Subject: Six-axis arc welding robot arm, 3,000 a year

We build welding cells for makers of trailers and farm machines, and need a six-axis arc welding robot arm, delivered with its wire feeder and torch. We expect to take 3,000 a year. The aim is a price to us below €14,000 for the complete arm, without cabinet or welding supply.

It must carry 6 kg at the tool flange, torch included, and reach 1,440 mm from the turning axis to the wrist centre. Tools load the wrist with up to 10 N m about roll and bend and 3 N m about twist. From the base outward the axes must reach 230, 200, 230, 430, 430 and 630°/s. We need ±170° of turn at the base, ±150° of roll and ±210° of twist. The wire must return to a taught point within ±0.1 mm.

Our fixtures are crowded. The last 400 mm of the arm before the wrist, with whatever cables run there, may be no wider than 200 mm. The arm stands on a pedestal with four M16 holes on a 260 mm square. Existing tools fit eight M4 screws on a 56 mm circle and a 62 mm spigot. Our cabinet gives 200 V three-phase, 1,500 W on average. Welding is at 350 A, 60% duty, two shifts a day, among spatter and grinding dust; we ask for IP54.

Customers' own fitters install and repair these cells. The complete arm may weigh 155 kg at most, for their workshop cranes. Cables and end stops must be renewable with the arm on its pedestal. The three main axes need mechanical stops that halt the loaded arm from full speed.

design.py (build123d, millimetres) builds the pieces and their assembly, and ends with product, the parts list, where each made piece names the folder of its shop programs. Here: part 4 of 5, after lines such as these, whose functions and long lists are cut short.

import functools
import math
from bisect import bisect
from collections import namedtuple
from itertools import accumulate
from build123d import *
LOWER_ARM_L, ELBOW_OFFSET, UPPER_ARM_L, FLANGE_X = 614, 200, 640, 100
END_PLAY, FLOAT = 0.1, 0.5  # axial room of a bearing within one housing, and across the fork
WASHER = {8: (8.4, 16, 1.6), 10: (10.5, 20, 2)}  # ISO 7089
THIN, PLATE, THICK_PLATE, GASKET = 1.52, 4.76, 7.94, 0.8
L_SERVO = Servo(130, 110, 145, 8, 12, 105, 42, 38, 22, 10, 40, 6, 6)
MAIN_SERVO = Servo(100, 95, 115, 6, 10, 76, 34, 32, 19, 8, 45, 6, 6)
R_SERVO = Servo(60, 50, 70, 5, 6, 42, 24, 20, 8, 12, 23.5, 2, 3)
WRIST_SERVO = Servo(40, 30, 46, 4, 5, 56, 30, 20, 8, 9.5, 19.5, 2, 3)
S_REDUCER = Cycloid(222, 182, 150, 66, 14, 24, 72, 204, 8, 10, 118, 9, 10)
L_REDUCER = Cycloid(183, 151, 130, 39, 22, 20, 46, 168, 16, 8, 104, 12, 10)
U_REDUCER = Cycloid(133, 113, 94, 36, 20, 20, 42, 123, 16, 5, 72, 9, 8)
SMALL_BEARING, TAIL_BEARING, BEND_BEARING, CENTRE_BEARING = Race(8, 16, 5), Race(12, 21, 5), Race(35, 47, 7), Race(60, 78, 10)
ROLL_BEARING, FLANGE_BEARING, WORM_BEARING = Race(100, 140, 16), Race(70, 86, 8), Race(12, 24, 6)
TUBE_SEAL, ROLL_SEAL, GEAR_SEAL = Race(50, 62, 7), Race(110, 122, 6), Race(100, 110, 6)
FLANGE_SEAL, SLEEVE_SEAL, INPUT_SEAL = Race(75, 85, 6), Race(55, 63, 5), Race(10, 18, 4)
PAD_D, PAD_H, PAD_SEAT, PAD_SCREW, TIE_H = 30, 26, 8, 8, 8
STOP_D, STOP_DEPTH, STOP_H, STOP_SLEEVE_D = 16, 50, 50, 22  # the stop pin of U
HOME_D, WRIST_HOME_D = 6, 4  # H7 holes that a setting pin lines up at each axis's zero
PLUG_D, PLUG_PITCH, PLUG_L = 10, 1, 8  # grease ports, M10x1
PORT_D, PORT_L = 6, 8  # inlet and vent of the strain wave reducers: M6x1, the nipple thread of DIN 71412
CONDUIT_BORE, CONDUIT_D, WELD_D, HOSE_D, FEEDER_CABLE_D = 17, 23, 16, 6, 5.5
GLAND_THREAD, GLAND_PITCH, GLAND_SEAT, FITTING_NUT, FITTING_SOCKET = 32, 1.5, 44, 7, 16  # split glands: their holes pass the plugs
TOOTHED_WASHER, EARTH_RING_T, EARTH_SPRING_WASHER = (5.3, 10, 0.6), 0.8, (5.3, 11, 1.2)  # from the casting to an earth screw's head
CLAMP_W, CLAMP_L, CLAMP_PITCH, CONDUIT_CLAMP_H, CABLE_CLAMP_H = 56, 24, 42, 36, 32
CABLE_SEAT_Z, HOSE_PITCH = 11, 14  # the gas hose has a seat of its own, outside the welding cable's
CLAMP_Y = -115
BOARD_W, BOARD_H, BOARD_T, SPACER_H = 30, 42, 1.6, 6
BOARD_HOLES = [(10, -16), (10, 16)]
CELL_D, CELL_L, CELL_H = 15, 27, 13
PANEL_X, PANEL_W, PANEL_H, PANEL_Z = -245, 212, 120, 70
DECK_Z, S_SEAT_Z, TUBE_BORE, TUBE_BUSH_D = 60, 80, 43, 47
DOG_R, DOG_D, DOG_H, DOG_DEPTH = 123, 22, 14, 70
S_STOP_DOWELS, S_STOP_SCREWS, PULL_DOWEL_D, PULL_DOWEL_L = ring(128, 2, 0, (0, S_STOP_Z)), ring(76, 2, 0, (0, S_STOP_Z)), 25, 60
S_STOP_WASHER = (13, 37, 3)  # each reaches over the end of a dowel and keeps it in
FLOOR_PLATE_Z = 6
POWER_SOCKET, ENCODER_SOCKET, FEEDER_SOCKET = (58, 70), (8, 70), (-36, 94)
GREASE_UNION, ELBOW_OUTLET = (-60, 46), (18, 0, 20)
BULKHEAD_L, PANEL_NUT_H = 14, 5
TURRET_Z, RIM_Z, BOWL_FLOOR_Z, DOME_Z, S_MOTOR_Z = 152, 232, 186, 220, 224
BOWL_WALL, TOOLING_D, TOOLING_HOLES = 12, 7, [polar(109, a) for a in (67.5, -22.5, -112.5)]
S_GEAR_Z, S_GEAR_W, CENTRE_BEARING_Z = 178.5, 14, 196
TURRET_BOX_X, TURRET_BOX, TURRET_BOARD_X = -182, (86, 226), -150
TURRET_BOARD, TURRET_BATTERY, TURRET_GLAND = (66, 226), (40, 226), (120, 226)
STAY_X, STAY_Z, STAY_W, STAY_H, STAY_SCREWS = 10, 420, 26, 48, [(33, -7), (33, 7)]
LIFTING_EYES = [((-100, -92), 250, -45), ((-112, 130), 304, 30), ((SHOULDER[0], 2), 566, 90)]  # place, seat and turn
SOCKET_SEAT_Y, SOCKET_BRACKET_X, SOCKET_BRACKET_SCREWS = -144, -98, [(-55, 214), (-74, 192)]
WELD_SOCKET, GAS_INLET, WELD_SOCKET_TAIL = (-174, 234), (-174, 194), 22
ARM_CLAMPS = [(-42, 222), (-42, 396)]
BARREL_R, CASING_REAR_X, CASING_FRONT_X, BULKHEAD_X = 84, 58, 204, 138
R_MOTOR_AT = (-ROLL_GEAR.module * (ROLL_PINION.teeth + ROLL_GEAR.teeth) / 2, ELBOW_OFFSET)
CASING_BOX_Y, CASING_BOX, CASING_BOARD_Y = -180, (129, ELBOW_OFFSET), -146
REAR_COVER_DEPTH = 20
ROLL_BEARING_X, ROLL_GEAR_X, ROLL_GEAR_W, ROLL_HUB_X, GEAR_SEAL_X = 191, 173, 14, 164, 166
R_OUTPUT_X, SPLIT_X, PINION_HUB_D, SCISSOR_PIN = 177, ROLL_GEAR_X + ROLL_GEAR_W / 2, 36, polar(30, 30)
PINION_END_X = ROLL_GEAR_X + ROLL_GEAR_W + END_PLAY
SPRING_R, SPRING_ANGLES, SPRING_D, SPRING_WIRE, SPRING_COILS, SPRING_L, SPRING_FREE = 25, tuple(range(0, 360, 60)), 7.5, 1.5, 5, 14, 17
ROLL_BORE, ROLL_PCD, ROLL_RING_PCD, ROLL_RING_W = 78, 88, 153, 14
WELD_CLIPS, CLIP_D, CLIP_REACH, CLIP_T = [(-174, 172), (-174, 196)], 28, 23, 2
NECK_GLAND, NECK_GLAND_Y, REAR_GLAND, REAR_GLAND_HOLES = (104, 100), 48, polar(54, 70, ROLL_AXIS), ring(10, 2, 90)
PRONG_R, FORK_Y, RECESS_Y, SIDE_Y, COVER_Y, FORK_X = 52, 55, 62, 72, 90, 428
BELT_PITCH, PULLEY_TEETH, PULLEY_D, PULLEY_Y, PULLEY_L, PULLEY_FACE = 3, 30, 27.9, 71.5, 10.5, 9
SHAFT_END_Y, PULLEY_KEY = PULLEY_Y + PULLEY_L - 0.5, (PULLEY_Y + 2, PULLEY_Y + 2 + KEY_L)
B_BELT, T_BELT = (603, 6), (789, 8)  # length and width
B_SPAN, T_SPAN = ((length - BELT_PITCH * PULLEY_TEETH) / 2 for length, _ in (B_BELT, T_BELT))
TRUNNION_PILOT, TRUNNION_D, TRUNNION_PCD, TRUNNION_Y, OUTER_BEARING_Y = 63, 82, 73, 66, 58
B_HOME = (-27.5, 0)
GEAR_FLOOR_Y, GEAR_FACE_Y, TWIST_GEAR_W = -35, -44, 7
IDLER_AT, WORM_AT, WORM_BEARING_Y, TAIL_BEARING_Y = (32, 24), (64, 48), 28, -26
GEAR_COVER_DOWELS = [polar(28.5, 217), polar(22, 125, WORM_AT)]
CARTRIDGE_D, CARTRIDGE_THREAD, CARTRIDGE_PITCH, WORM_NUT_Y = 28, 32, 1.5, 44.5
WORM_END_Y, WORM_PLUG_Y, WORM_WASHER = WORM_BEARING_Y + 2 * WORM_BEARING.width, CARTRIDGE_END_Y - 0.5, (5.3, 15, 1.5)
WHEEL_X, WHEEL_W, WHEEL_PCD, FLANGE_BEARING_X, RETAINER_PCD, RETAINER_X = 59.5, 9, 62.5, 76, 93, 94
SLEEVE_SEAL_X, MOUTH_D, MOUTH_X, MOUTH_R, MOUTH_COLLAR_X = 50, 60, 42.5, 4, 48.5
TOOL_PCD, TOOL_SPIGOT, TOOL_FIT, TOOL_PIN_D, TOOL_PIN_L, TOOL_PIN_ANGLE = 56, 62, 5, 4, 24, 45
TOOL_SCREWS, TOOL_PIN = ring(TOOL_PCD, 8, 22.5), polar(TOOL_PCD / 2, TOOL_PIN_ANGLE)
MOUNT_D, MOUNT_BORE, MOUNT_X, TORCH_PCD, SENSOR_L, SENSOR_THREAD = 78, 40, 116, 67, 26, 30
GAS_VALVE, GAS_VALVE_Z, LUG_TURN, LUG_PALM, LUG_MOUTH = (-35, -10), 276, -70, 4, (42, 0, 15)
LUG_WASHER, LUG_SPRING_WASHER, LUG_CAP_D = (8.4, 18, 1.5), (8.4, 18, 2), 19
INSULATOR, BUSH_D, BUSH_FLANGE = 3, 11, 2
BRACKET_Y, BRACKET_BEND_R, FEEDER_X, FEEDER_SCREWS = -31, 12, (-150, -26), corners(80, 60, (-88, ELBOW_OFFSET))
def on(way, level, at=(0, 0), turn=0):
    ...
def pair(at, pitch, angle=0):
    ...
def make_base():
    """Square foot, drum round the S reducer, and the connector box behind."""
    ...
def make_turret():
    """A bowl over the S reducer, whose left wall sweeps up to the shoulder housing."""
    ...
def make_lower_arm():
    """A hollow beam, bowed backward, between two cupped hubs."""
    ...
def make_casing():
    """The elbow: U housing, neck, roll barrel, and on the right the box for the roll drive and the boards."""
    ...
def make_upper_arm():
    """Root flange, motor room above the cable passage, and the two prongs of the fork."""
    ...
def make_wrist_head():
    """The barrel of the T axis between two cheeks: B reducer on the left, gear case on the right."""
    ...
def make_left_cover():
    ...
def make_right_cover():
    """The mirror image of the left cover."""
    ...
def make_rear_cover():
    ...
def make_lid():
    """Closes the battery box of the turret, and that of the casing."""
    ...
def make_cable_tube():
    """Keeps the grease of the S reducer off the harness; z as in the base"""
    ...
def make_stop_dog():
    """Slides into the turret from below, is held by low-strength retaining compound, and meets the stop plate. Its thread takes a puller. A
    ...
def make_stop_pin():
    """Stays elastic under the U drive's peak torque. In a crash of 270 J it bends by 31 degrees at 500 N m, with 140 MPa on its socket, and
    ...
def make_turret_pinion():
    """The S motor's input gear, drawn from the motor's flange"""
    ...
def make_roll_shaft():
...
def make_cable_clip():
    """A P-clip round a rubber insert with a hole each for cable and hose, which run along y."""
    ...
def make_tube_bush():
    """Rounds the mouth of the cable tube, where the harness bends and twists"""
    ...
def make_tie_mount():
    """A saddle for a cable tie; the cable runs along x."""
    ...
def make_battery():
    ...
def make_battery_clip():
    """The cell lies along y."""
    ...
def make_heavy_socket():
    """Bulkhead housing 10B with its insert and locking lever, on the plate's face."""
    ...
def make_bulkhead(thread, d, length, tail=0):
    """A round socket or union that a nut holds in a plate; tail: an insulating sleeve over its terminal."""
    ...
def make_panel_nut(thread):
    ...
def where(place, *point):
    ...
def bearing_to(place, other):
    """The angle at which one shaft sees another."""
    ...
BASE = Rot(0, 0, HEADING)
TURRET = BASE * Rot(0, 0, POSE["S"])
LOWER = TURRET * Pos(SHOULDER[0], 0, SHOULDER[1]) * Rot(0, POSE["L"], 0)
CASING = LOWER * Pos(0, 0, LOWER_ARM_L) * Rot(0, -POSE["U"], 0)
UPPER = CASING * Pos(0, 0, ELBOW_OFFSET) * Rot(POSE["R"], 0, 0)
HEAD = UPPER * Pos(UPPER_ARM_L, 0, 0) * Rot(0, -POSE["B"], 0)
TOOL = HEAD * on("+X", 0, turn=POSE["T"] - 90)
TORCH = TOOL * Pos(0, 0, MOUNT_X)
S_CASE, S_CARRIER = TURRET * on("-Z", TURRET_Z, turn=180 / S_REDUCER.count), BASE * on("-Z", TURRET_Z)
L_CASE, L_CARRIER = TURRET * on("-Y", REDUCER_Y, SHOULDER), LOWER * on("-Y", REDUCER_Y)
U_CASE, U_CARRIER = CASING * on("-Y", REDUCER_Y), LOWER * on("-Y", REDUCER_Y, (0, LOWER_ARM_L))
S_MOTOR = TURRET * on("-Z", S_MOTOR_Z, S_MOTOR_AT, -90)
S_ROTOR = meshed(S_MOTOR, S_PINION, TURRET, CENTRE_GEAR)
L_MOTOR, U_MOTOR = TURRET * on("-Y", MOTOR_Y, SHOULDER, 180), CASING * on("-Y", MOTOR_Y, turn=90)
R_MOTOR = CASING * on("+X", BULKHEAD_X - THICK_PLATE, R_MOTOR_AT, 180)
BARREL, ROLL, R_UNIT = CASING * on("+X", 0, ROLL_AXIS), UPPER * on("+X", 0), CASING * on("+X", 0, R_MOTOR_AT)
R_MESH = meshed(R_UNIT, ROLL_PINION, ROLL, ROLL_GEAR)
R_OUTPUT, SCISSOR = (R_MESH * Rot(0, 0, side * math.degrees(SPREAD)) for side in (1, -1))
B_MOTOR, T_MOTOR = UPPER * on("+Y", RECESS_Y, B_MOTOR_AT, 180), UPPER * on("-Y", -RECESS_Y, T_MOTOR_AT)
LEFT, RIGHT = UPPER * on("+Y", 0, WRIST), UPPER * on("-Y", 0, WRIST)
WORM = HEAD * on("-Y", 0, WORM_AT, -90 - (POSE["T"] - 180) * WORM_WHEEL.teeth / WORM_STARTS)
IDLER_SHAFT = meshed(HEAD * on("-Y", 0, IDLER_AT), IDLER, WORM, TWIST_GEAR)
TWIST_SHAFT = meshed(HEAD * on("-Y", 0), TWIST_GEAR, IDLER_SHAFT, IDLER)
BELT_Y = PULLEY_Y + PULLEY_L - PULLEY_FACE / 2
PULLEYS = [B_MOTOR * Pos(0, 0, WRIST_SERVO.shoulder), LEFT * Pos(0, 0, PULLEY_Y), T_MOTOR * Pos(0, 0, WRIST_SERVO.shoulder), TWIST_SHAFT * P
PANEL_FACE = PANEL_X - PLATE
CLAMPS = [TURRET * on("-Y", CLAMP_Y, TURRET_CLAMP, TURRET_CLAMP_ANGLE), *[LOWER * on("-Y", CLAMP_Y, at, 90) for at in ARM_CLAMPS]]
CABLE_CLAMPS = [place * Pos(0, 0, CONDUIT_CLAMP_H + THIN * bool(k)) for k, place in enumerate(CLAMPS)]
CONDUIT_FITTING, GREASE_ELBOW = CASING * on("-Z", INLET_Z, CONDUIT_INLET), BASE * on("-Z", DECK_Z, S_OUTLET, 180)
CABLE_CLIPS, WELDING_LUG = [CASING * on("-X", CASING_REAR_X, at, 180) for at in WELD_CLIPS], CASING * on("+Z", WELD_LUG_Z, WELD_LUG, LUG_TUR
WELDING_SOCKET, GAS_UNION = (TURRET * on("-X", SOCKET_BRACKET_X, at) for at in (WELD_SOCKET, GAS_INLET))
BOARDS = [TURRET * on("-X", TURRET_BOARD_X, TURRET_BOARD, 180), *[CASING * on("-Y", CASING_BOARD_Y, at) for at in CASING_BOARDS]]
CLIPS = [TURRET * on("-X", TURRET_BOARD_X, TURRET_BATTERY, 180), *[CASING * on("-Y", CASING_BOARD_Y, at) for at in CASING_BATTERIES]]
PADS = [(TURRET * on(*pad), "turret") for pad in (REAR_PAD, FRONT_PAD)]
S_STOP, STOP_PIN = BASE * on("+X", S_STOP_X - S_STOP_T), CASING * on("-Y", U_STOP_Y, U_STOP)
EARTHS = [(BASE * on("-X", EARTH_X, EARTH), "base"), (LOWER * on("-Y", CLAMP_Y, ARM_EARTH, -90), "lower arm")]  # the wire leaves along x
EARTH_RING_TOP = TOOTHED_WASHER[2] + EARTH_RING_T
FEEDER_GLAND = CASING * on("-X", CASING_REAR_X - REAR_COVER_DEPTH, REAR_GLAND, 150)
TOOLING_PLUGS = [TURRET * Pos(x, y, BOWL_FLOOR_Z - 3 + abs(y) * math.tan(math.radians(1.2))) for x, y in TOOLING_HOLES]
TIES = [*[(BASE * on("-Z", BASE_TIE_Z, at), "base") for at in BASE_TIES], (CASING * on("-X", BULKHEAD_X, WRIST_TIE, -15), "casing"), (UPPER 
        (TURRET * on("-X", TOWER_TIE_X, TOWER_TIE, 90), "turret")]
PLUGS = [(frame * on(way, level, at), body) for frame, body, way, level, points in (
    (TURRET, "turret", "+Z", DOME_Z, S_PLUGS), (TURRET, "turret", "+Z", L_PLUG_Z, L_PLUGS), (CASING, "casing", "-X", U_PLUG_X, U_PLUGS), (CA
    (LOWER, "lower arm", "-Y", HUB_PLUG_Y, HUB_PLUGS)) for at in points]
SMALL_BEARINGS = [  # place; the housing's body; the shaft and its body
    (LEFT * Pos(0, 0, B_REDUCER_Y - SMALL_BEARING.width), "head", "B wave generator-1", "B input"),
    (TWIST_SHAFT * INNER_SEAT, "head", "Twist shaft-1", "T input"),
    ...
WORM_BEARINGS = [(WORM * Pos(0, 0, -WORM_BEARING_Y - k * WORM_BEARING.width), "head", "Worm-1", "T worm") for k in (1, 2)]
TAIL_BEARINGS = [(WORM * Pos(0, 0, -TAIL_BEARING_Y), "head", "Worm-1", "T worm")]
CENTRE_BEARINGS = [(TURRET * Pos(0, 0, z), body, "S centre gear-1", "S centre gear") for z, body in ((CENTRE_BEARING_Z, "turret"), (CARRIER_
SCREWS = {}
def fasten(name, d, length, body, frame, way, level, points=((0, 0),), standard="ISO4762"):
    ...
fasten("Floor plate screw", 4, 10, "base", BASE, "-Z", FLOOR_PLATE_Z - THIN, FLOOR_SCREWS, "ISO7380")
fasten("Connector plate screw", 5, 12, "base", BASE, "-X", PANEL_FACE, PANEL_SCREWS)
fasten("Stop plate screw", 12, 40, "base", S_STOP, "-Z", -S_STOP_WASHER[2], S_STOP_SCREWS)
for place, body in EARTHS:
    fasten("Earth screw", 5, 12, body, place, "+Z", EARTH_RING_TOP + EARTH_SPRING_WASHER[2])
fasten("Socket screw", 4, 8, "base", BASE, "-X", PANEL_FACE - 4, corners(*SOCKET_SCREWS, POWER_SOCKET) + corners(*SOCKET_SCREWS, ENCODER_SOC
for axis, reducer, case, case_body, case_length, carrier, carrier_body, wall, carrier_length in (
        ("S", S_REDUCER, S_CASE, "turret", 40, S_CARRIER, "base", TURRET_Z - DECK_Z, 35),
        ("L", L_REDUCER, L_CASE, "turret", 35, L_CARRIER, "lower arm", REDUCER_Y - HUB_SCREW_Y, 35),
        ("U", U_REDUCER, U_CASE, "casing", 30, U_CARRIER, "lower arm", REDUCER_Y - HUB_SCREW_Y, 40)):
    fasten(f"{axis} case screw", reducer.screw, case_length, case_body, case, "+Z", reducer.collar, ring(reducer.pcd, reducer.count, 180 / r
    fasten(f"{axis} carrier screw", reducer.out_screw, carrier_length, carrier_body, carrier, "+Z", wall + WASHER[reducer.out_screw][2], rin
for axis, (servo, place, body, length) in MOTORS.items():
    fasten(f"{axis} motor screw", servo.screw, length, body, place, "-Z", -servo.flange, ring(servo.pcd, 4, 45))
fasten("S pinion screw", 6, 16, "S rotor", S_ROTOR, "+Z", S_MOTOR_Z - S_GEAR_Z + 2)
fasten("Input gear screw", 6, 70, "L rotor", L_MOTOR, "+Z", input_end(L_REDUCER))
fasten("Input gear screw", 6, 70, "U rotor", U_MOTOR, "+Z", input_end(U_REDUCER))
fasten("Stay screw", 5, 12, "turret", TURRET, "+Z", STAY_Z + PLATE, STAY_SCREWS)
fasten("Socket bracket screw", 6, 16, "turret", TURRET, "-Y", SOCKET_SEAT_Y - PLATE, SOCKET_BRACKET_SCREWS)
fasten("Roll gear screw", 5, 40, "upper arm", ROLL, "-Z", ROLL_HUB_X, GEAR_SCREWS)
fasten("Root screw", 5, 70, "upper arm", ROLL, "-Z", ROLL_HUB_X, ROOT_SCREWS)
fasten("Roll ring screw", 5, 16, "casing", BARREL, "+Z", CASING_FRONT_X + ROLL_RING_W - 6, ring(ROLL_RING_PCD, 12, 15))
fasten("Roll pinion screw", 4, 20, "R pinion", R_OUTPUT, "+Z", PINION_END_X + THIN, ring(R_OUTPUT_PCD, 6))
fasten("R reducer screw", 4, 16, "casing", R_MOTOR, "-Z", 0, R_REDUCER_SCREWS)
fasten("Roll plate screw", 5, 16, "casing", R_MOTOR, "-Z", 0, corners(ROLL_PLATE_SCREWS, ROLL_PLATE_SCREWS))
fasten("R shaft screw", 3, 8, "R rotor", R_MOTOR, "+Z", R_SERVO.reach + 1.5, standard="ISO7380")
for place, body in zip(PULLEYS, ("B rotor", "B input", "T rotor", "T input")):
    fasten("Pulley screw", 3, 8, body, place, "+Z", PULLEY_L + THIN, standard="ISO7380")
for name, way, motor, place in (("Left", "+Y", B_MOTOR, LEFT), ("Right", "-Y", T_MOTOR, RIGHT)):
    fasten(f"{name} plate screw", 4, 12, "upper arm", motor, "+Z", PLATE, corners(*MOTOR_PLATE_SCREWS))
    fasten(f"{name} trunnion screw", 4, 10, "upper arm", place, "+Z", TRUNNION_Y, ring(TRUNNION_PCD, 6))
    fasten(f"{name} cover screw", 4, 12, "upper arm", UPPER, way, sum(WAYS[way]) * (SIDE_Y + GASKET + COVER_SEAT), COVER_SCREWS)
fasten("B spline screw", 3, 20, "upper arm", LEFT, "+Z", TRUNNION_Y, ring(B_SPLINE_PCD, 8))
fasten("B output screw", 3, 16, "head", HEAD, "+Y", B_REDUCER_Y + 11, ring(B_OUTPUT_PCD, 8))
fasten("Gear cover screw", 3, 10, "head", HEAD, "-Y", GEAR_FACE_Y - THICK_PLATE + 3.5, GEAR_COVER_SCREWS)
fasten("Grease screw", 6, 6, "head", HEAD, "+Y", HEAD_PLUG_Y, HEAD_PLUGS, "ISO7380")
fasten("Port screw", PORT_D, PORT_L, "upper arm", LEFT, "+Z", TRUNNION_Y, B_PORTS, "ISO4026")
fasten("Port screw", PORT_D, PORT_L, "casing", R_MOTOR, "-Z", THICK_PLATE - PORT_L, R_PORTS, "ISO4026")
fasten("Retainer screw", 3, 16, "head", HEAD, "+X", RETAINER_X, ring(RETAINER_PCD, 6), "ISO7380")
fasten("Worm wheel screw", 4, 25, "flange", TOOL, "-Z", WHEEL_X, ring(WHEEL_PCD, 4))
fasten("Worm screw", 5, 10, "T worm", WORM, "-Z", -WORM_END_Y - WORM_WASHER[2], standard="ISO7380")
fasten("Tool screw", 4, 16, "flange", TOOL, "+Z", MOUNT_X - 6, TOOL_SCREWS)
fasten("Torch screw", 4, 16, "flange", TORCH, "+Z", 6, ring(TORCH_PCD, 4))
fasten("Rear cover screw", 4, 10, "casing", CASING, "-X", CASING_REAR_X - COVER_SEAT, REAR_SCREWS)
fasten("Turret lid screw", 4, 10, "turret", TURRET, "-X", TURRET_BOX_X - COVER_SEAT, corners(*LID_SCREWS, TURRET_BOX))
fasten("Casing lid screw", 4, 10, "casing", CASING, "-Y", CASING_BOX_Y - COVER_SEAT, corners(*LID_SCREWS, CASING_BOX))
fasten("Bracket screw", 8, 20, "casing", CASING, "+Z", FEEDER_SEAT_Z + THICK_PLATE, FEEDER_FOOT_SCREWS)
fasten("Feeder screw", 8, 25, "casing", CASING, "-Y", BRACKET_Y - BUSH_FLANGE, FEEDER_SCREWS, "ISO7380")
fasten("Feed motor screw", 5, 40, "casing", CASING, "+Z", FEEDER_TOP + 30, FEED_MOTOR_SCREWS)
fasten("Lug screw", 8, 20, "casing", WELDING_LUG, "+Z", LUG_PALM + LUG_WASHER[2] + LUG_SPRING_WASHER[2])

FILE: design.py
fasten("Cable clip screw", 5, 10, "casing", CASING, "-X", CASING_REAR_X - CLIP_T, WELD_CLIPS)
for place, body in zip(CABLE_CLAMPS, ("turret", "lower arm", "lower arm")):
    fasten("Clamp screw", 6, 80, body, place, "+Z", CABLE_CLAMP_H, pair((0, 0), CLAMP_PITCH, 90))
for board, clip, body in zip(BOARDS, CLIPS, ("turret", "casing", "casing")):
    fasten("Board screw", 3, 12, body, board, "+Z", SPACER_H + BOARD_T, BOARD_HOLES)
    fasten("Clip screw", 3, 8, body, clip, "+Z", 2.5, standard="ISO7380")
for place, body in PADS:
    fasten("Pad screw", PAD_SCREW, 20, body, place, "+Z", PAD_SEAT)
for place, body in TIES:
    fasten("Tie screw", 4, 8, body, place, "+Z", 2, standard="ISO7380")


def screws(name):
    *size, places = SCREWS[name]
    return [place * make_screw(*size) for place, _ in places]


def washers(name):
    _, d, _, places = SCREWS[name]
    return [place * Pos(0, 0, -WASHER[d][2]) * make_washer(*WASHER[d]) for place, _ in places]


if __name__ == "__main__":
    assembly = Compound(children=[
        BASE * make_base(),  # Base-1
        BASE * make_cable_tube(),  # Cable tube-1
        BASE * Pos(0, 0, DECK_Z) * make_tube_bush(),  # Tube bush-1
        BASE * Pos(0, 0, FLOOR_PLATE_Z - THIN) * make_floor_plate(),  # Floor plate-1
        S_STOP * make_stop_plate(),  # Stop plate-1
        *[S_STOP * Pos(*at) * make_pull_dowel() for at in S_STOP_DOWELS],  # Pull dowel
        *[S_STOP * on("-Z", 0, at) * make_washer(*S_STOP_WASHER) for at in S_STOP_SCREWS],  # Stop plate washer
        *[place * make_washer(*TOOTHED_WASHER) for place, _ in EARTHS],  # Earth toothed washer
        *[place * Pos(0, 0, EARTH_RING_TOP) * make_washer(*EARTH_SPRING_WASHER) for place, _ in EARTHS],  # Earth lock washer
        BASE * on("+X", PANEL_FACE) * make_connector_plate(),  # Connector plate-1
        *[BASE * on("-X", PANEL_FACE, at) * make_heavy_socket() for at in (POWER_SOCKET, ENCODER_SOCKET)],  # Cabinet socket
        BASE * on("-X", PANEL_FACE, FEEDER_SOCKET) * make_bulkhead(20, 23, 22),  # Feeder socket-1
        BASE * on("+X", PANEL_X, FEEDER_SOCKET) * make_panel_nut(20),  # Feeder socket nut-1
        BASE * on("-X", PANEL_FACE, GREASE_UNION) * make_bulkhead(14, 14, 18),  # Grease union-1
        BASE * on("+X", PANEL_X, GREASE_UNION) * make_panel_nut(14),  # Grease union nut-1
        GREASE_ELBOW * make_grease_elbow(),  # Grease elbow-1
        TURRET * on("-Y", SOCKET_SEAT_Y, turn=90) * make_socket_bracket(),  # Socket bracket-1
        WELDING_SOCKET * make_bulkhead(24, 30, 20, WELD_SOCKET_TAIL),  # Welding socket-1
        WELDING_SOCKET * on("-Z", -PLATE) * make_panel_nut(24),  # Welding socket nut-1
        GAS_UNION * make_bulkhead(12, 12, 18),  # Gas union-1
        GAS_UNION * on("-Z", -PLATE) * make_panel_nut(12),  # Gas union nut-1
        S_CASE * make_reducer_case(S_REDUCER),  # S reducer case-1
        S_CARRIER * make_reducer_carrier(S_REDUCER),  # S reducer carrier-1
        *[S_CASE * Pos(0, 0, z) * make_main_bearing(S_REDUCER) for z, *_ in race_room(S_REDUCER)[:2]],  # S main bearing
        S_CASE * on("-Z", race_room(S_REDUCER)[2][1]) * make_lip_seal(main_seal(S_REDUCER)),  # S reducer seal-1
        L_CASE * make_reducer_case(L_REDUCER),  # L reducer case-1
        L_CARRIER * make_reducer_carrier(L_REDUCER),  # L reducer carrier-1
        *[L_CASE * Pos(0, 0, z) * make_main_bearing(L_REDUCER) for z, *_ in race_room(L_REDUCER)[:2]],  # L main bearing
        L_CASE * on("-Z", race_room(L_REDUCER)[2][1]) * make_lip_seal(main_seal(L_REDUCER)),  # L reducer seal-1
        U_CASE * make_reducer_case(U_REDUCER),  # U reducer case-1
        U_CARRIER * make_reducer_carrier(U_REDUCER),  # U reducer carrier-1
        *[U_CASE * Pos(0, 0, z) * make_main_bearing(U_REDUCER) for z, *_ in race_room(U_REDUCER)[:2]],  # U main bearing
        U_CASE * on("-Z", race_room(U_REDUCER)[2][1]) * make_lip_seal(main_seal(U_REDUCER)),  # U reducer seal-1
        S_MOTOR * make_stator(MAIN_SERVO),  # Main stator-1
        S_ROTOR * make_rotor(MAIN_SERVO),  # Main rotor-1
        S_MOTOR * make_brake(MAIN_SERVO),  # Main brake-1
        S_MOTOR * make_encoder(MAIN_SERVO),  # Main encoder-1
        L_MOTOR * make_stator(L_SERVO),  # Shoulder stator-1
        L_MOTOR * make_rotor(L_SERVO),  # Shoulder rotor-1
        L_MOTOR * make_brake(L_SERVO),  # Shoulder brake-1
        L_MOTOR * make_encoder(L_SERVO),  # Shoulder encoder-1
        U_MOTOR * make_stator(MAIN_SERVO),  # Main stator-2
        U_MOTOR * make_rotor(MAIN_SERVO),  # Main rotor-2
        U_MOTOR * make_brake(MAIN_SERVO),  # Main brake-2
        U_MOTOR * make_encoder(MAIN_SERVO),  # Main encoder-2
        R_MOTOR * make_stator(R_SERVO),  # Roll stator-1
        R_MOTOR * make_rotor(R_SERVO),  # Roll rotor-1
        R_MOTOR * make_brake(R_SERVO),  # Roll brake-1
        R_MOTOR * make_encoder(R_SERVO),  # Roll encoder-1
        B_MOTOR * make_stator(WRIST_SERVO),  # Wrist stator-1
        B_MOTOR * make_rotor(WRIST_SERVO),  # Wrist rotor-1
        B_MOTOR * make_brake(WRIST_SERVO),  # Wrist brake-1
        B_MOTOR * make_encoder(WRIST_SERVO),  # Wrist encoder-1
        T_MOTOR * make_stator(WRIST_SERVO),  # Wrist stator-2
        T_MOTOR * make_rotor(WRIST_SERVO),  # Wrist rotor-2
        T_MOTOR * make_brake(WRIST_SERVO),  # Wrist brake-2
        T_MOTOR * make_encoder(WRIST_SERVO),  # Wrist encoder-2
        TURRET * make_turret(),  # Turret-1
        TURRET * make_centre_gear(),  # S centre gear-1
        *[place * make_inner_ring(CENTRE_BEARING, True) for place, *_ in CENTRE_BEARINGS],  # Centre bearing inner
        *[place * make_outer_ring(CENTRE_BEARING, True) for place, *_ in CENTRE_BEARINGS],  # Centre bearing outer
        TURRET * on("-Z", CENTRE_BEARING_Z + CENTRE_BEARING.width + 1 + TUBE_SEAL.width) * make_lip_seal(TUBE_SEAL),  # Tube seal-1
        S_ROTOR * make_turret_pinion(),  # Turret pinion-1
        S_ROTOR * Pos(0, 0, S_MOTOR_Z - S_GEAR_Z) * make_washer(6.6, 26, 2),  # S pinion washer-1
        TURRET * on("-Z", TURRET_Z, (DOG_R, 0)) * make_stop_dog(),  # Stop dog-1
        *[place * make_blanking_plug(TOOLING_D) for place in TOOLING_PLUGS],  # Tooling plug
        TURRET * on("+Z", STAY_Z, turn=-90) * make_harness_stay(),  # Harness stay-1
        *[TURRET * on("+Z", z, at, turn) * make_lifting_eye() for at, z, turn in LIFTING_EYES],  # Lifting eye
        L_MOTOR * make_input_gear(L_REDUCER, L_SERVO),  # L input gear-1
        LOWER * make_lower_arm(),  # Lower arm-1
        LOWER * on("+Y", CLAMP_Y - CONDUIT_CLAMP_H - THIN, [sum(v) / 2 for v in zip(*ARM_CLAMPS)], 90) * make_cable_cover(),  # Cable cover-1
        *[place * make_clamp(CONDUIT_CLAMP_H, (CONDUIT_D, CONDUIT_CLAMP_H / 2)) for place in CLAMPS],  # Conduit clamp
        *[place * make_clamp(CABLE_CLAMP_H, (WELD_D, CABLE_SEAT_Z), (HOSE_D, CABLE_SEAT_Z + HOSE_PITCH)) for place in CABLE_CLAMPS],  # Cable clamp
        CASING * make_casing(),  # Casing-1
        U_MOTOR * make_input_gear(U_REDUCER, MAIN_SERVO),  # U input gear-1
        CONDUIT_FITTING * make_conduit_fitting(),  # Conduit fitting-1
        *[place * make_cable_clip() for place in CABLE_CLIPS],  # Cable clip
        CASING * on("+Y", NECK_GLAND_Y, NECK_GLAND) * make_bushing(11, (0, 0)),  # Cable bushing-1
        TURRET * on("-X", TURRET_BOARD_X, TURRET_GLAND) * make_bushing(11, (0, 0)),  # Cable bushing-2
        CASING * make_rear_cover(),  # Rear cover-1
        FEEDER_GLAND * make_bushing(FEEDER_CABLE_D, *REAR_GLAND_HOLES),  # Feeder gland-1
        TURRET * on("-X", TURRET_BOX_X, TURRET_BOX) * make_lid(),  # Lid-1
        CASING * on("-Y", CASING_BOX_Y, CASING_BOX) * make_lid(),  # Lid-2
        *[place * Pos(0, 0, SPACER_H) * make_encoder_board() for place in BOARDS],  # Encoder board
        *[place * Pos(*at) * make_washer(3.2, 6, SPACER_H) for place in BOARDS for at in BOARD_HOLES],  # Board spacer
        *[place * make_battery_clip() for place in CLIPS],  # Battery clip
        *[place * on("+Y", 0, (0, CELL_H)) * make_battery() for place in CLIPS],  # Battery
        *[place * make_stop_pad() for place, _ in PADS],  # Stop pad
        STOP_PIN * make_stop_pin(),  # Stop pin-1
        STOP_PIN * make_washer(STOP_D - 0.3, STOP_SLEEVE_D, STOP_H),  # Stop sleeve-1
        *[place * make_tie_mount() for place, _ in TIES],  # Tie mount
        *[place * make_grease_plug() for place, _ in PLUGS],  # Grease plug
        CASING * on("-X", BULKHEAD_X, R_MOTOR_AT) * make_roll_plate(),  # Roll plate-1
        R_UNIT * make_roll_reducer(),  # R circular spline-1
        R_OUTPUT * make_roll_flexspline(),  # R flexspline-1
        R_MOTOR * make_roll_wave_generator(),  # R wave generator-1
        R_MOTOR * Pos(0, 0, R_SERVO.reach + 0.5) * make_washer(3.2, 12, 1),  # R shaft washer-1
        R_OUTPUT * make_roll_pinion(),  # Roll pinion-1
        SCISSOR * make_scissor_gear(),  # Scissor gear-1
        *[R_MESH * Rot(0, 0, angle) * on("+Y", -SPRING_L / 2, (SPRING_R, SPLIT_X)) * make_scissor_spring() for angle in SPRING_ANGLES],  # Scissor spring
        R_OUTPUT * Pos(*SCISSOR_PIN, ROLL_GEAR_X + 2) * make_dowel(3, 10),  # Scissor pin-1
        R_OUTPUT * Pos(0, 0, PINION_END_X) * make_scissor_retainer(),  # Scissor retainer-1
        ROLL * make_roll_gear(),  # Roll gear-1
        ROLL * make_roll_shaft(),  # Roll shaft-1
        ROLL * Pos(0, 0, ROLL_BEARING_X) * make_inner_ring(ROLL_BEARING),  # Roll bearing inner-1
        BARREL * Pos(0, 0, ROLL_BEARING_X) * make_outer_ring(ROLL_BEARING),  # Roll bearing outer-1
        BARREL * make_roll_ring(),  # Roll ring-1
        BARREL * on("-Z", CASING_FRONT_X + ROLL_RING_W) * make_lip_seal(ROLL_SEAL),  # Roll seal-1
        BARREL * Pos(0, 0, GEAR_SEAL_X) * make_lip_seal(GEAR_SEAL),  # Roll gear seal-1
        UPPER * make_upper_arm(),  # Upper arm-1
        ROLL * make_guide_tube(),  # Guide tube-1
        ROLL * Pos(0, 0, CASING_REAR_X - REAR_COVER_DEPTH) * make_v_ring(),  # Guide seal-1
        *[place * make_motor_plate() for place in (B_MOTOR, T_MOTOR)],  # Motor plate
        *[place * make_pulley() for place in PULLEYS],  # Pulley
        *[place * Pos(0, 0, PULLEY_L) * make_pulley_flange() for place in PULLEYS],  # Pulley flange
        *[place * make_pulley_spacer() for place in (LEFT, TWIST_SHAFT)],  # Pulley spacer
        LEFT * Pos(0, 0, BELT_Y) * Rot(0, 0, bearing_to(LEFT, B_MOTOR)) * make_belt(B_SPAN, B_BELT[1]),  # B belt-1
        RIGHT * Pos(0, 0, BELT_Y) * Rot(0, 0, bearing_to(RIGHT, T_MOTOR)) * make_belt(T_SPAN, T_BELT[1]),  # T belt-1
        *[UPPER * on("-Y", y) * make_gasket() for y in (SIDE_Y + GASKET, -SIDE_Y)],  # Gasket
        UPPER * make_left_cover(),  # Left cover-1
        UPPER * make_right_cover(),  # Right cover-1
        LEFT * make_bend_cap(),  # Bend cap-1
        RIGHT * make_bend_trunnion(),  # Bend trunnion-1
        RIGHT * Pos(*B_HOME, TRUNNION_Y) * make_blanking_plug(WRIST_HOME_D),  # Home plug-1
        *[place * on("-Z", TRUNNION_Y + INPUT_SEAL.width) * make_lip_seal(INPUT_SEAL) for place in (LEFT, RIGHT)],  # Input seal
        LEFT * make_bend_spline(),  # B circular spline-1
        LEFT * make_bend_wave_generator(),  # B wave generator-1
        HEAD * on("+Y", 0) * make_bend_flexspline(),  # B flexspline-1
        HEAD * make_wrist_head(),  # Wrist head-1
        HEAD * on("-Y", GEAR_FACE_Y) * make_gear_cover(),  # Gear cover-1
        *[HEAD * on("-Y", GEAR_FACE_Y + 5, at) * make_dowel(3, 10) for at in GEAR_COVER_DOWELS],  # Dowel
        HEAD * on("+Y", GEAR_FACE_Y - THICK_PLATE) * make_inner_ring(BEND_BEARING),  # Bend bearing inner-1
        HEAD * on("+Y", GEAR_FACE_Y - THICK_PLATE) * make_outer_ring(BEND_BEARING),  # Bend bearing outer-1
        *[place * make_inner_ring(SMALL_BEARING) for place, *_ in SMALL_BEARINGS],  # Small bearing inner
        *[place * make_outer_ring(SMALL_BEARING) for place, *_ in SMALL_BEARINGS],  # Small bearing outer
        TWIST_SHAFT * make_twist_shaft(),  # Twist shaft-1
        IDLER_SHAFT * make_idler(),  # Idler-1
        WORM * make_worm_gear(),  # Worm gear-1
        WORM * make_worm(),  # Worm-1
        *[place * make_inner_ring(WORM_BEARING) for place, *_ in WORM_BEARINGS],  # Worm bearing inner
        *[place * make_outer_ring(WORM_BEARING) for place, *_ in WORM_BEARINGS],  # Worm bearing outer

        *[place * make_inner_ring(TAIL_BEARING) for place, *_ in TAIL_BEARINGS],  # Tail bearing inner
        *[place * make_outer_ring(TAIL_BEARING) for place, *_ in TAIL_BEARINGS],  # Tail bearing outer
        HEAD * on("+Y", 0, WORM_AT) * make_worm_cartridge(),  # Worm cartridge-1
        HEAD * on("+Y", WORM_NUT_Y, WORM_AT) * make_panel_nut(CARTRIDGE_THREAD),  # Cartridge nut-1
        WORM * on("-Z", -WORM_END_Y) * make_washer(*WORM_WASHER),  # Worm washer-1
        HEAD * on("+Y", 0, WORM_AT) * make_worm_plug(),  # Worm plug-1
        *[place * Pos(0, 0, z) * make_key() for place, z in ((LEFT, PULLEY_KEY[0]), (TWIST_SHAFT, PULLEY_KEY[0]), (WORM, GEAR_Y + FLOAT))],  # Key
        TOOL * make_worm_wheel(),  # Worm wheel-1
        TOOL * make_flange(),  # Flange-1
        TOOL * Pos(0, 0, FLANGE_BEARING_X) * make_inner_ring(FLANGE_BEARING),  # Flange bearing inner-1
        HEAD * on("+X", FLANGE_BEARING_X) * make_outer_ring(FLANGE_BEARING),  # Flange bearing outer-1
        HEAD * on("+X", 0) * make_flange_retainer(),  # Flange retainer-1
        HEAD * on("-X", RETAINER_X) * make_lip_seal(FLANGE_SEAL),  # Flange seal-1
        HEAD * on("+X", SLEEVE_SEAL_X) * make_lip_seal(SLEEVE_SEAL),  # Sleeve seal-1
        HEAD * on("+X", 0) * make_mouth_bush(),  # Mouth bush-1
        TOOL * make_torch_mount(),  # Torch mount-1
        TOOL * Pos(*TOOL_PIN, (FLANGE_X + MOUNT_X - TOOL_PIN_L) / 2) * make_dowel(TOOL_PIN_D, TOOL_PIN_L),  # Tool pin-1
        TORCH * make_shock_sensor(),  # Shock sensor-1
        TORCH * make_torch_body(),  # Torch body-1
        TORCH * make_torch_collar(),  # Torch collar-1
        TORCH * make_torch_neck(),  # Torch neck-1
        TORCH * NECK_END * make_gas_nozzle(),  # Gas nozzle-1
        TORCH * NECK_END * make_contact_tip(),  # Contact tip-1
        CASING * on("+Y", BRACKET_Y, turn=180) * make_feeder_bracket(),  # Feeder bracket-1
        CASING * make_feeder(),  # Feeder-1
        CASING * make_feed_motor(),  # Feed motor-1
        CASING * on("+Y", FEEDER_FACE_Y - INSULATOR, turn=180) * make_feeder_insulator(),  # Feeder insulator-1
        *[CASING * on("-Y", BRACKET_Y, at) * make_feeder_bush() for at in FEEDER_SCREWS],  # Feeder bush
        WELDING_LUG * make_welding_lug(),  # Welding lug-1
        WELDING_LUG * Pos(0, 0, LUG_PALM) * make_washer(*LUG_WASHER),  # Lug washer-1
        WELDING_LUG * Pos(0, 0, LUG_PALM + LUG_WASHER[2]) * make_washer(*LUG_SPRING_WASHER),  # Lug lock washer-1
        WELDING_LUG * Pos(0, 0, 2 * LUG_MOUTH[2]) * make_blanking_plug(LUG_CAP_D),  # Lug cap-1
        *washers("S carrier screw"),  # S carrier washer
        *washers("L carrier screw"),  # L carrier washer
        *washers("U carrier screw"),  # U carrier washer
        *screws("Floor plate screw"),  # Floor plate screw
        *screws("Connector plate screw"),  # Connector plate screw
        *screws("Earth screw"),  # Earth screw
        *screws("Socket screw"),  # Socket screw
        *screws("S case screw"),  # S case screw
        *screws("S carrier screw"),  # S carrier screw
        *screws("L case screw"),  # L case screw
        *screws("L carrier screw"),  # L carrier screw
        *screws("U case screw"),  # U case screw
        *screws("U carrier screw"),  # U carrier screw
        *screws("S motor screw"),  # S motor screw
        *screws("L motor screw"),  # L motor screw
        *screws("U motor screw"),  # U motor screw
        *screws("R motor screw"),  # R motor screw
        *screws("B motor screw"),  # B motor screw
        *screws("T motor screw"),  # T motor screw
        *screws("Stop plate screw"),  # Stop plate screw
        *screws("S pinion screw"),  # S pinion screw
        *screws("Input gear screw"),  # Input gear screw
        *screws("Stay screw"),  # Stay screw
        *screws("Socket bracket screw"),  # Socket bracket screw
        *screws("Roll gear screw"),  # Roll gear screw
        *screws("Root screw"),  # Root screw
        *screws("Roll ring screw"),  # Roll ring screw
        *screws("Roll pinion screw"),  # Roll pinion screw
        *screws("R reducer screw"),  # R reducer screw
        *screws("Roll plate screw"),  # Roll plate screw
        *screws("R shaft screw"),  # R shaft screw
        *screws("Pulley screw"),  # Pulley screw
        *screws("Left plate screw"),  # Left plate screw
        *screws("Left trunnion screw"),  # Left trunnion screw
        *screws("Left cover screw"),  # Left cover screw
        *screws("Right plate screw"),  # Right plate screw
        *screws("Right trunnion screw"),  # Right trunnion screw
        *screws("Right cover screw"),  # Right cover screw
        *screws("B spline screw"),  # B spline screw
        *screws("B output screw"),  # B output screw
        *screws("Gear cover screw"),  # Gear cover screw
        *screws("Grease screw"),  # Grease screw
        *[place * make_set_screw(PORT_D, PORT_L) for place, _ in SCREWS["Port screw"][3]],  # Port screw
        *screws("Retainer screw"),  # Retainer screw
        *screws("Worm wheel screw"),  # Worm wheel screw
        *screws("Worm screw"),  # Worm screw
        *screws("Tool screw"),  # Tool screw
        *screws("Torch screw"),  # Torch screw
        *screws("Rear cover screw"),  # Rear cover screw
        *screws("Turret lid screw"),  # Turret lid screw
        *screws("Casing lid screw"),  # Casing lid screw
        *screws("Bracket screw"),  # Bracket screw
        *screws("Feeder screw"),  # Feeder screw
        *screws("Feed motor screw"),  # Feed motor screw
        *screws("Lug screw"),  # Lug screw
        *screws("Cable clip screw"),  # Cable clip screw
        *screws("Clamp screw"),  # Clamp screw
        *screws("Board screw"),  # Board screw
        *screws("Clip screw"),  # Clip screw
        *screws("Pad screw"),  # Pad screw
        *screws("Tie screw"),  # Tie screw
    ])

    BLUE, BLACK = "#1d3fae paint", "black paint"
    CAST, BAR, ALLOY_STEEL = "aluminium A356", "aluminium 6061-T6", "alloy steel 42CrMo4"

    def made(material, finish, *names):
        return {name: {"folder": name.lower().replace(" ", "_"), "material": material, "finish": finish} for name in names}

    def bought(name, grams, finish="steel", part=None, material="steel", **more):
        """A bought part; the tapped holes of its model are its threads."""
        threads = [{"male": False, "d": f["d"], "pitch": f["pitch"], "from": where(on(f["way"], f["level"], at)), "to": where(on(f["way"], f["level"], at), 0, 0, -f["depth"])}
                   for f in (part.features if part else []) if f["kind"] == "tap" for at in f["points"]]
        return {"bought": name, "grams": grams, "finish": finish, "material": material, **({"threads": threads} if threads else {}), **more}

    def thread(d, pitch, z0, z1, male=True):
        return [{"male": male, "d": d, "pitch": pitch, "from": [0, 0, z0], "to": [0, 0, z1]}]

    def servo_pieces(kind, name, servo, grams):
        name = f"AC servo motor {name}, 200 V, with shaft seal, 24 V holding brake and absolute encoder"
        return {f"{kind} stator": bought(name, round(0.54 * grams), BLACK), f"{kind} rotor": bought(name, round(0.22 * grams), part=make_rotor(servo)),
                f"{kind} brake": bought(name, round(0.2 * grams), BLACK), f"{kind} encoder": bought(name, round(0.04 * grams), "black plastic", material="PBT-GF30")}

    def reducer_pieces(axis, name, reducer, grams, gear, gear_grams):
        return {f"{axis} reducer case": bought(name, round(0.34 * grams)), f"{axis} reducer carrier": bought(name, round(0.58 * grams), part=make_reducer_carrier(reducer)),
                f"{axis} main bearing": bought(name, round(0.037 * grams)), f"{axis} reducer seal": bought(name, round(0.006 * grams), "black rubber", material="rubber NBR"),
                f"{axis} {gear}": bought(name, gear_grams)}

    def bearing_pieces(role, name, grams):
        return {f"{role} bearing inner": bought(name, round(0.35 * grams)), f"{role} bearing outer": bought(name, round(0.65 * grams))}

    def seal_piece(seal, grams):
        return bought(f"rotary lip seal {seal.bore}x{seal.outside}x{seal.width}", grams, "black rubber", material="rubber NBR")

    R_UNIT_NAME, B_UNIT_NAME = "strain wave reducer, size 17, 50:1, with output bearing", "flat strain wave reducer, size 17, 80:1, with crossed roller bearing and input shaft"
    T_UNIT_NAME = "dual-lead worm reducer set, 39:1 on 48 centres: hardened and ground worm, throated CuSn12Ni wheel"
    TORCH_NAME = "robot MAG torch 350 A with pull rolls 24 V 1.5 A"
    FEEDER_NAME = "four-roll wire feed plate with insulated current block and 24 V gas valve; its control socket is wired to the valve and to the torch lead's socket"
    WASHERED, GLAND = ("S carrier", "L carrier", "U carrier"), f"M{GLAND_THREAD}x{GLAND_PITCH}"
    PIECES = {
        **made(CAST, BLUE, "Base", "Turret", "Lower arm", "Casing", "Upper arm", "Wrist head"),  # A356-T6, solution treated and aged at the foundry; the grade is named without its temper
        **made("aluminium A380", BLUE, "Left cover", "Right cover", "Rear cover", "Lid"),
        **made(ALLOY_STEEL, "steel", "Turret pinion", "Roll gear", "Roll pinion", "Scissor gear", "Twist shaft", "Idler", "Worm gear", "Roll shaft", "Flange", "Stop dog", "Stop pin"),
        **made("steel C45", "steel", "Cable tube", "Pulley spacer", "Worm cartridge", "Worm plug"),
        **made("structural steel S355", "zinc steel", "Stop plate"),
        **made("PTFE", "white plastic", "Mouth bush"),
        **made("spring steel", "steel", "Scissor spring"),
        **made("acetal (POM)", "black plastic", "Feeder insulator"),
        **made(BAR, BLUE, "Roll ring", "Flange retainer", "Gear cover"),
        **made(BAR, "aluminium", "Bend cap", "Bend trunnion", "Guide tube", "Roll plate", "Torch mount"),
        **made("mild steel S235", "zinc steel", "Connector plate", "Harness stay", "Socket bracket", "Feeder bracket", "Motor plate"),
        **made("steel DC01", "zinc steel", "Floor plate", "Pulley flange", "Scissor retainer"),
        **made("steel DC01", BLUE, "Cable cover"),
        **made("rubber NBR", "black rubber", "Gasket"),
        **made("FR4", "green", "Encoder board"),
        **servo_pieces("Main", "800 W, 2.55 N m, to 5000 rpm", MAIN_SERVO, 4600), **servo_pieces("Shoulder", "1.3 kW, 6.4 N m, to 4500 rpm", L_SERVO, 9200),
        **servo_pieces("Roll", "150 W, 0.48 N m, to 6000 rpm", R_SERVO, 1000), **servo_pieces("Wrist", "100 W, 0.32 N m, to 6000 rpm", WRIST_SERVO, 700),
        **reducer_pieces("S", "hollow cycloidal reducer, RV-50C class, 32.54:1, with centre gear", S_REDUCER, 14000, "centre gear", 1600),
        **reducer_pieces("L", "cycloidal reducer, RV-60N class, 121:1, with input gear", L_REDUCER, 8900, "input gear", 260),
        **reducer_pieces("U", "cycloidal reducer, RV-25N class, 108:1, with input gear", U_REDUCER, 3800, "input gear", 240),
        "R circular spline": bought(R_UNIT_NAME, 480, part=make_roll_reducer()), "R flexspline": bought(R_UNIT_NAME, 130, part=make_roll_flexspline()), "R wave generator": bought(R_UNIT_NAME, 70),
        "B circular spline": bought(B_UNIT_NAME, 170, part=make_bend_spline()), "B flexspline": bought(B_UNIT_NAME, 210, BLUE), "B wave generator": bought(B_UNIT_NAME, 90, part=make_bend_wave_generator()),
        "Worm": bought(T_UNIT_NAME, 105, part=make_worm()), "Worm wheel": bought(T_UNIT_NAME, 320, "bronze", material="phosphor bronze"),
        **bearing_pieces("Worm", "angular contact ball bearing 7901A5, 12x24x6, matched back to back", 11),
        "Cartridge nut": bought(f"thin lock nut M{CARTRIDGE_THREAD}x{CARTRIDGE_PITCH}", 15, "blackened steel", threads=thread(CARTRIDGE_THREAD, CARTRIDGE_PITCH, 0, PANEL_NUT_H, False)),
        "Worm washer": bought("shaft end washer 5.3x15x1.5", 2), "Tail bearing inner": {"bought": "BEARING 6801"}, "Tail bearing outer": {"bought": "BEARING 6801"},
        "Pulley": bought("timing pulley HTD 3M, 30 teeth, 9 wide, one flange, bore 8 H7 with keyway", 15, "aluminium", material="aluminium"),
        **bearing_pieces("Centre", "ball bearing 6812, 60x78x10", 105), **bearing_pieces("Bend", "sealed ball bearing 6807, 35x47x7", 29),
        **bearing_pieces("Roll", "crossed roller bearing 100x140x16", 830), **bearing_pieces("Flange", "crossed roller bearing 70x86x8", 100),
        "Small bearing inner": {"bought": "BEARING 688"}, "Small bearing outer": {"bought": "BEARING 688"},
        "Tube seal": seal_piece(TUBE_SEAL, 12), "Roll seal": seal_piece(ROLL_SEAL, 25), "Roll gear seal": seal_piece(GEAR_SEAL, 20),
        "Flange seal": seal_piece(FLANGE_SEAL, 14), "Sleeve seal": seal_piece(SLEEVE_SEAL, 8), "Input seal": seal_piece(INPUT_SEAL, 2),
        "Guide seal": bought("V-ring lip seal V-55A", 6, "black rubber", material="rubber NBR"),
        **{f"{axis} belt": bought(f"toothed belt 3M, {length} long, {width} wide", 12, "black rubber", material="rubber CR") for axis, (length, width) in (("B", B_BELT), ("T", T_BELT))},
        "Key": bought("parallel key DIN 6885 A 2x2x6", 0.2), "Dowel": {"bought": "ISO2338 3x10"}, "Scissor pin": bought("coiled spring pin ISO 8750, 3x10", 0.4), "Tool pin": {"bought": f"ISO2338 {TOOL_PIN_D}x{TOOL_PIN_L}"},
        **{f"{name} washer": {"bought": f"ISO7089 M{SCREWS[name + ' screw'][1]}", "finish": "blackened steel"} for name in WASHERED},
        "Pull dowel": bought(f"hardened dowel with pulling thread ISO 8735, {PULL_DOWEL_D} m6 x {PULL_DOWEL_L}", 187), "Stop plate washer": bought("hardened large washer ISO 7093 M12", 22, "zinc steel"),
        # Toothed and conical washers are drawn pressed flat
        "Earth toothed washer": bought("toothed contact washer DIN 6797 A M5", 0.2, "zinc steel"), "Earth lock washer": bought("conical spring washer DIN 6796 M5", 0.7, "zinc steel"),
        "Lug washer": bought("plain washer 8.4x18x1.5", 2.3, "zinc steel"), "Lug lock washer": bought("conical spring washer DIN 6796 M8", 3.1, "zinc steel"),
        "S pinion washer": bought("shaft end washer 6.6x26x2", 8), "R shaft washer": bought("shaft end washer 3.2x12x1", 1),
        "Stop pad": bought(f"urethane stop buffer {PAD_D}x{PAD_H} on a steel foot", 40, "black rubber", material="TPU"),
        "Stop sleeve": bought(f"urethane tube {STOP_D}x{STOP_SLEEVE_D}x{STOP_H}, 95 Shore A", 8, "black rubber", material="TPU"),
        "Grease elbow": bought("swivel elbow M10x1 for 8 mm hose", 22, "brass", material="brass", threads=thread(PLUG_D, PLUG_PITCH, 0, -PLUG_L)),
        "Feeder bush": bought("insulating shoulder bush M8, glass epoxy", 2, "#b9a75a plastic", material="FR4"),
        "Welding lug": bought("crimp lug 95 mm2 for M8, in an insulating boot with cap", 60, "black rubber", material="copper"),
        **{name: bought(f"rubber blanking plug {d}", grams, "black rubber", material="rubber EPDM") for name, d, grams in (("Lug cap", LUG_CAP_D, 5), ("Home plug", WRIST_HOME_D, 0.2), ("Tooling plug", TOOLING_D, 0.6))},
        "Grease plug": bought("screw plug DIN 908 M10x1, with sealant on its thread", 6, "zinc steel", threads=thread(PLUG_D, PLUG_PITCH, 0, -PLUG_L)),
        "Lifting eye": bought("eye bolt DIN 580 M12", 170, BLUE, threads=thread(12, 1.75, 0, -20)),
        "Cabinet socket": bought("heavy-duty bulkhead socket 10B, 42 contacts and a leading earth contact, 10 A 250 V", 210, "grey paint", material="aluminium"),
        **{name + part: bought(sold_as, grams, finish, material="brass", threads=threads)
           for name, sold_as, d, finish, mass in (("Feeder socket", "round panel socket M23, 9 contacts of 8 A, with nut", 20, "nickel", 50), ("Welding socket", "insulated welding panel socket 70-95 mm2, 400 A, with terminal sleeve and nut", 24, "black plastic", 120),
                                                  ("Gas union", "bulkhead union for 6 mm hose, with nut", 12, "brass", 20), ("Grease union", "bulkhead union for 8 mm hose, with blanking plug and nut", 14, "brass", 28))
           for part, grams, threads in (("", mass, thread(d, 1.5, 0, -BULKHEAD_L)), (" nut", d / 3, thread(d, 1.5, 0, PANEL_NUT_H, False)))},
        "Conduit clamp": bought(f"ribbed block clamp in which corrugated conduit NW{CONDUIT_BORE} can swivel", 35, "grey plastic", material="PA6"),
        "Cable clamp": bought("stacking block clamp with rubber-lined seats for a cable of 15 to 18 mm and a 6 mm hose", 40, "black plastic", material="PA6"),
        "Conduit fitting": bought(f"split conduit gland {GLAND} with sealing insert for corrugated conduit NW{CONDUIT_BORE}, IP54", 24, "black plastic", material="PA6", threads=thread(GLAND_THREAD, GLAND_PITCH, 0, -8)),
        **{name: bought(f"split cable gland {GLAND} with slit sealing insert{holes}, IP54", 18, "black plastic", material="PA6", threads=thread(GLAND_THREAD, GLAND_PITCH, 0, -8))
           for name, holes in (("Cable bushing", ""), ("Feeder gland", f" 2 x {FEEDER_CABLE_D} mm"))},
        "Cable clip": bought(f"P-clip DIN 3016, {CLIP_D} mm, with a slit rubber insert for a cable of 15 to 18 mm and a 6 mm hose", 24, "black rubber"),
        "Tie mount": bought("screw-on cable tie mount", 1, "white plastic", material="PA6"),
        "Tube bush": bought("nylon edge bush 47/43", 7, "white plastic", material="PA6"), "Board spacer": bought("brass spacer 3.2x6x6", 1, "nickel", material="brass"),
        "Battery": bought("lithium battery pack ER14250, 3.6 V, with lead and plug", 12, "#6a3fa0 plastic"),
        "Battery clip": bought("nylon snap clip for a 15 mm cell", 2, "white plastic", material="PA6"),
        "Shock sensor": bought("insulating torch shock sensor with lead, through contacts for the pull rolls, and union thread M30x1.5", 400, BLACK, threads=thread(SENSOR_THREAD, 1.5, SENSOR_L, SENSOR_L - 16, False)),
        "Torch body": bought(TORCH_NAME, 1500, "black plastic", threads=thread(SENSOR_THREAD, 1.5, SENSOR_L, SENSOR_L - 14)), "Torch collar": bought(TORCH_NAME, 150, "aluminium"), "Torch neck": bought(TORCH_NAME, 220, "black rubber", material="copper"),
        "Gas nozzle": bought(TORCH_NAME, 90, "blackened steel", material="copper"), "Contact tip": bought(TORCH_NAME, 30, "copper", material="copper"),
        "Feeder": bought(FEEDER_NAME, 2900, "aluminium", make_feeder(), "aluminium"), "Feed motor": bought("wire feed gear motor 24 V 80 W", 2300, BLACK),
        **{name: {"bought": f"{standard} M{d}x{length}", "finish": "blackened steel"} for name, (standard, d, length, _) in SCREWS.items()}}

    def one(*names):
        return [name if name[-1].isdigit() else f"{name}-1" for name in names]

    def some(name, *numbers):
        return [f"{name}-{k}" for k in numbers]

    def motor(axis, *parts):
        kind, k = {"S": ("Main", 1), "L": ("Shoulder", 1), "U": ("Main", 2), "R": ("Roll", 1), "B": ("Wrist", 1), "T": ("Wrist", 2)}[axis]
        return [f"{kind} {part}-{k}" for part in parts or ("stator", "brake", "encoder")]

    def case(axis):
        return one(f"{axis} reducer case", f"{axis} reducer seal") + some(f"{axis} main bearing", 1, 2)

    SPRINGS = some("Scissor spring", *range(1, len(SPRING_ANGLES) + 1))
    BODIES = {
        "base": one("Base", "S reducer carrier"),
        "turret": case("S") + case("L") + motor("S") + motor("L") + some("Lifting eye", 1, 2, 3) + some("Tooling plug", 1, 2, 3) + one(
            "Turret", "Tube seal", "Stop dog", "Harness stay", "Conduit clamp", "Cable clamp", "Cable bushing-2", "Lid", "Encoder board", "Board spacer", "Board spacer-2", "Battery clip", "Battery",
            "Socket bracket", "Welding socket", "Welding socket nut", "Gas union", "Gas union nut"),
        "lower arm": one("Lower arm", "L reducer carrier", "U reducer carrier", "Cable cover") + some("Conduit clamp", 2, 3) + some("Cable clamp", 2, 3),
        "casing": case("U") + motor("U") + motor("R") + some("Encoder board", 2, 3) + some("Board spacer", 3, 4, 5, 6) + some("Battery clip", 2, 3) + some("Battery", 2, 3) + some("Feeder bush", 1, 2, 3, 4) + one(
            "Casing", "Conduit fitting", "Cable bushing", "Rear cover", "Feeder gland", "Lid-2", "Roll plate", "R circular spline", "Roll bearing outer", "Roll ring", "Roll seal",
            "Roll gear seal", "Feeder bracket", "Feeder insulator", "Feeder", "Feed motor", "Welding lug", "Lug washer", "Lug lock washer", "Lug cap", "Cable clip", "Cable clip-2", "Stop pin", "Stop sleeve"),
        "upper arm": motor("B") + motor("T") + some("Motor plate", 1, 2) + some("Gasket", 1, 2) + some("Input seal", 1, 2) + one(
            "Upper arm", "Roll gear", "Roll shaft", "Roll bearing inner", "Guide tube", "Guide seal", "B belt", "T belt", "Left cover", "Right cover", "Bend cap", "Bend trunnion", "Home plug", "B circular spline", "Bend bearing inner"),
        "head": one("Wrist head", "B flexspline", "Gear cover", "Dowel", "Dowel-2", "Bend bearing outer", "Flange bearing outer", "Flange retainer", "Flange seal", "Sleeve seal", "Mouth bush",
                    "Worm cartridge", "Cartridge nut", "Worm plug"),
        "flange": one("Flange", "Worm wheel", "Flange bearing inner", "Torch mount", "Tool pin", "Shock sensor", "Torch body", "Torch collar", "Torch neck", "Gas nozzle", "Contact tip"),
        "S centre gear": one("S centre gear"),
        "S rotor": motor("S", "rotor") + one("Turret pinion", "S pinion washer"),
        "L rotor": motor("L", "rotor") + one("L input gear"),
        "U rotor": motor("U", "rotor") + one("U input gear"),
        "R pinion": one("Roll pinion", "R flexspline", "Scissor gear", "Scissor pin", "Scissor retainer") + SPRINGS,  # the halves turn as one while in mesh
        "R rotor": motor("R", "rotor") + one("R wave generator", "R shaft washer"),
        "B input": one("B wave generator", "Pulley-2", "Pulley flange-2", "Pulley spacer", "Key"),
        "B rotor": motor("B", "rotor") + one("Pulley", "Pulley flange"),
        "T worm": one("Worm", "Worm gear", "Key-3", "Worm washer"),
        "T idler": one("Idler"),
        "T input": one("Twist shaft", "Pulley-4", "Pulley flange-4", "Pulley spacer-2", "Key-2"),
        "T rotor": motor("T", "rotor") + one("Pulley-3", "Pulley flange-3")}
    for name, places in {**{name: row[3] for name, row in SCREWS.items()}, **{f"{name} washer": SCREWS[f"{name} screw"][3] for name in WASHERED}, "Stop pad": PADS, "Tie mount": TIES, "Grease plug": PLUGS,
                         "Earth toothed washer": EARTHS, "Earth lock washer": EARTHS}.items():
        for k, (_, body) in enumerate(places, 1):
            BODIES[body].append(f"{name}-{k}")

    # Seals and dowels are sold with their interference, which is not drawn in full
    # Liquid sealant closes the flanges of motors, reducers, clamp rings, lids and covers, and shims set the wrist shafts' end play; both are left off
    JOINS = [[*one(a, b), "press"] for a, b in (
        ("Cable tube", "Base"), ("Tube seal", "Turret"), ("Roll seal", "Roll ring"), ("Roll gear seal", "Casing"),
        ("Flange seal", "Flange retainer"), ("Sleeve seal", "Wrist head"), ("Bend bearing outer", "Gear cover"), ("Input seal", "Bend cap"), ("Input seal-2", "Bend trunnion"), ("Worm gear", "Worm"),
        ("Dowel", "Wrist head"), ("Dowel-2", "Wrist head"), ("Guide seal", "Guide tube"), ("Scissor pin", "Roll pinion"), ("Tool pin", "Torch mount"),
        ("Stop sleeve", "Stop pin"), ("Lug cap", "Welding lug"), ("Home plug", "Bend trunnion"), ("Worm wheel", "Flange"), ("Pull dowel", "Base"), ("Pull dowel-2", "Base"),
        *[(plug, "Turret") for plug in some("Tooling plug", 1, 2, 3)])]
    JOINS += [["Stop pin-1", "Casing-1", "glue"], ["Stop dog-1", "Turret-1", "glue"]]  # retaining compound
    JOINS += [["Guide tube-1", "Upper arm-1", "glue"], ["Tube bush-1", "Base-1", "glue"], *[[f"Battery-{k}", f"Battery clip-{k}", "snap"] for k in (1, 2, 3)]]
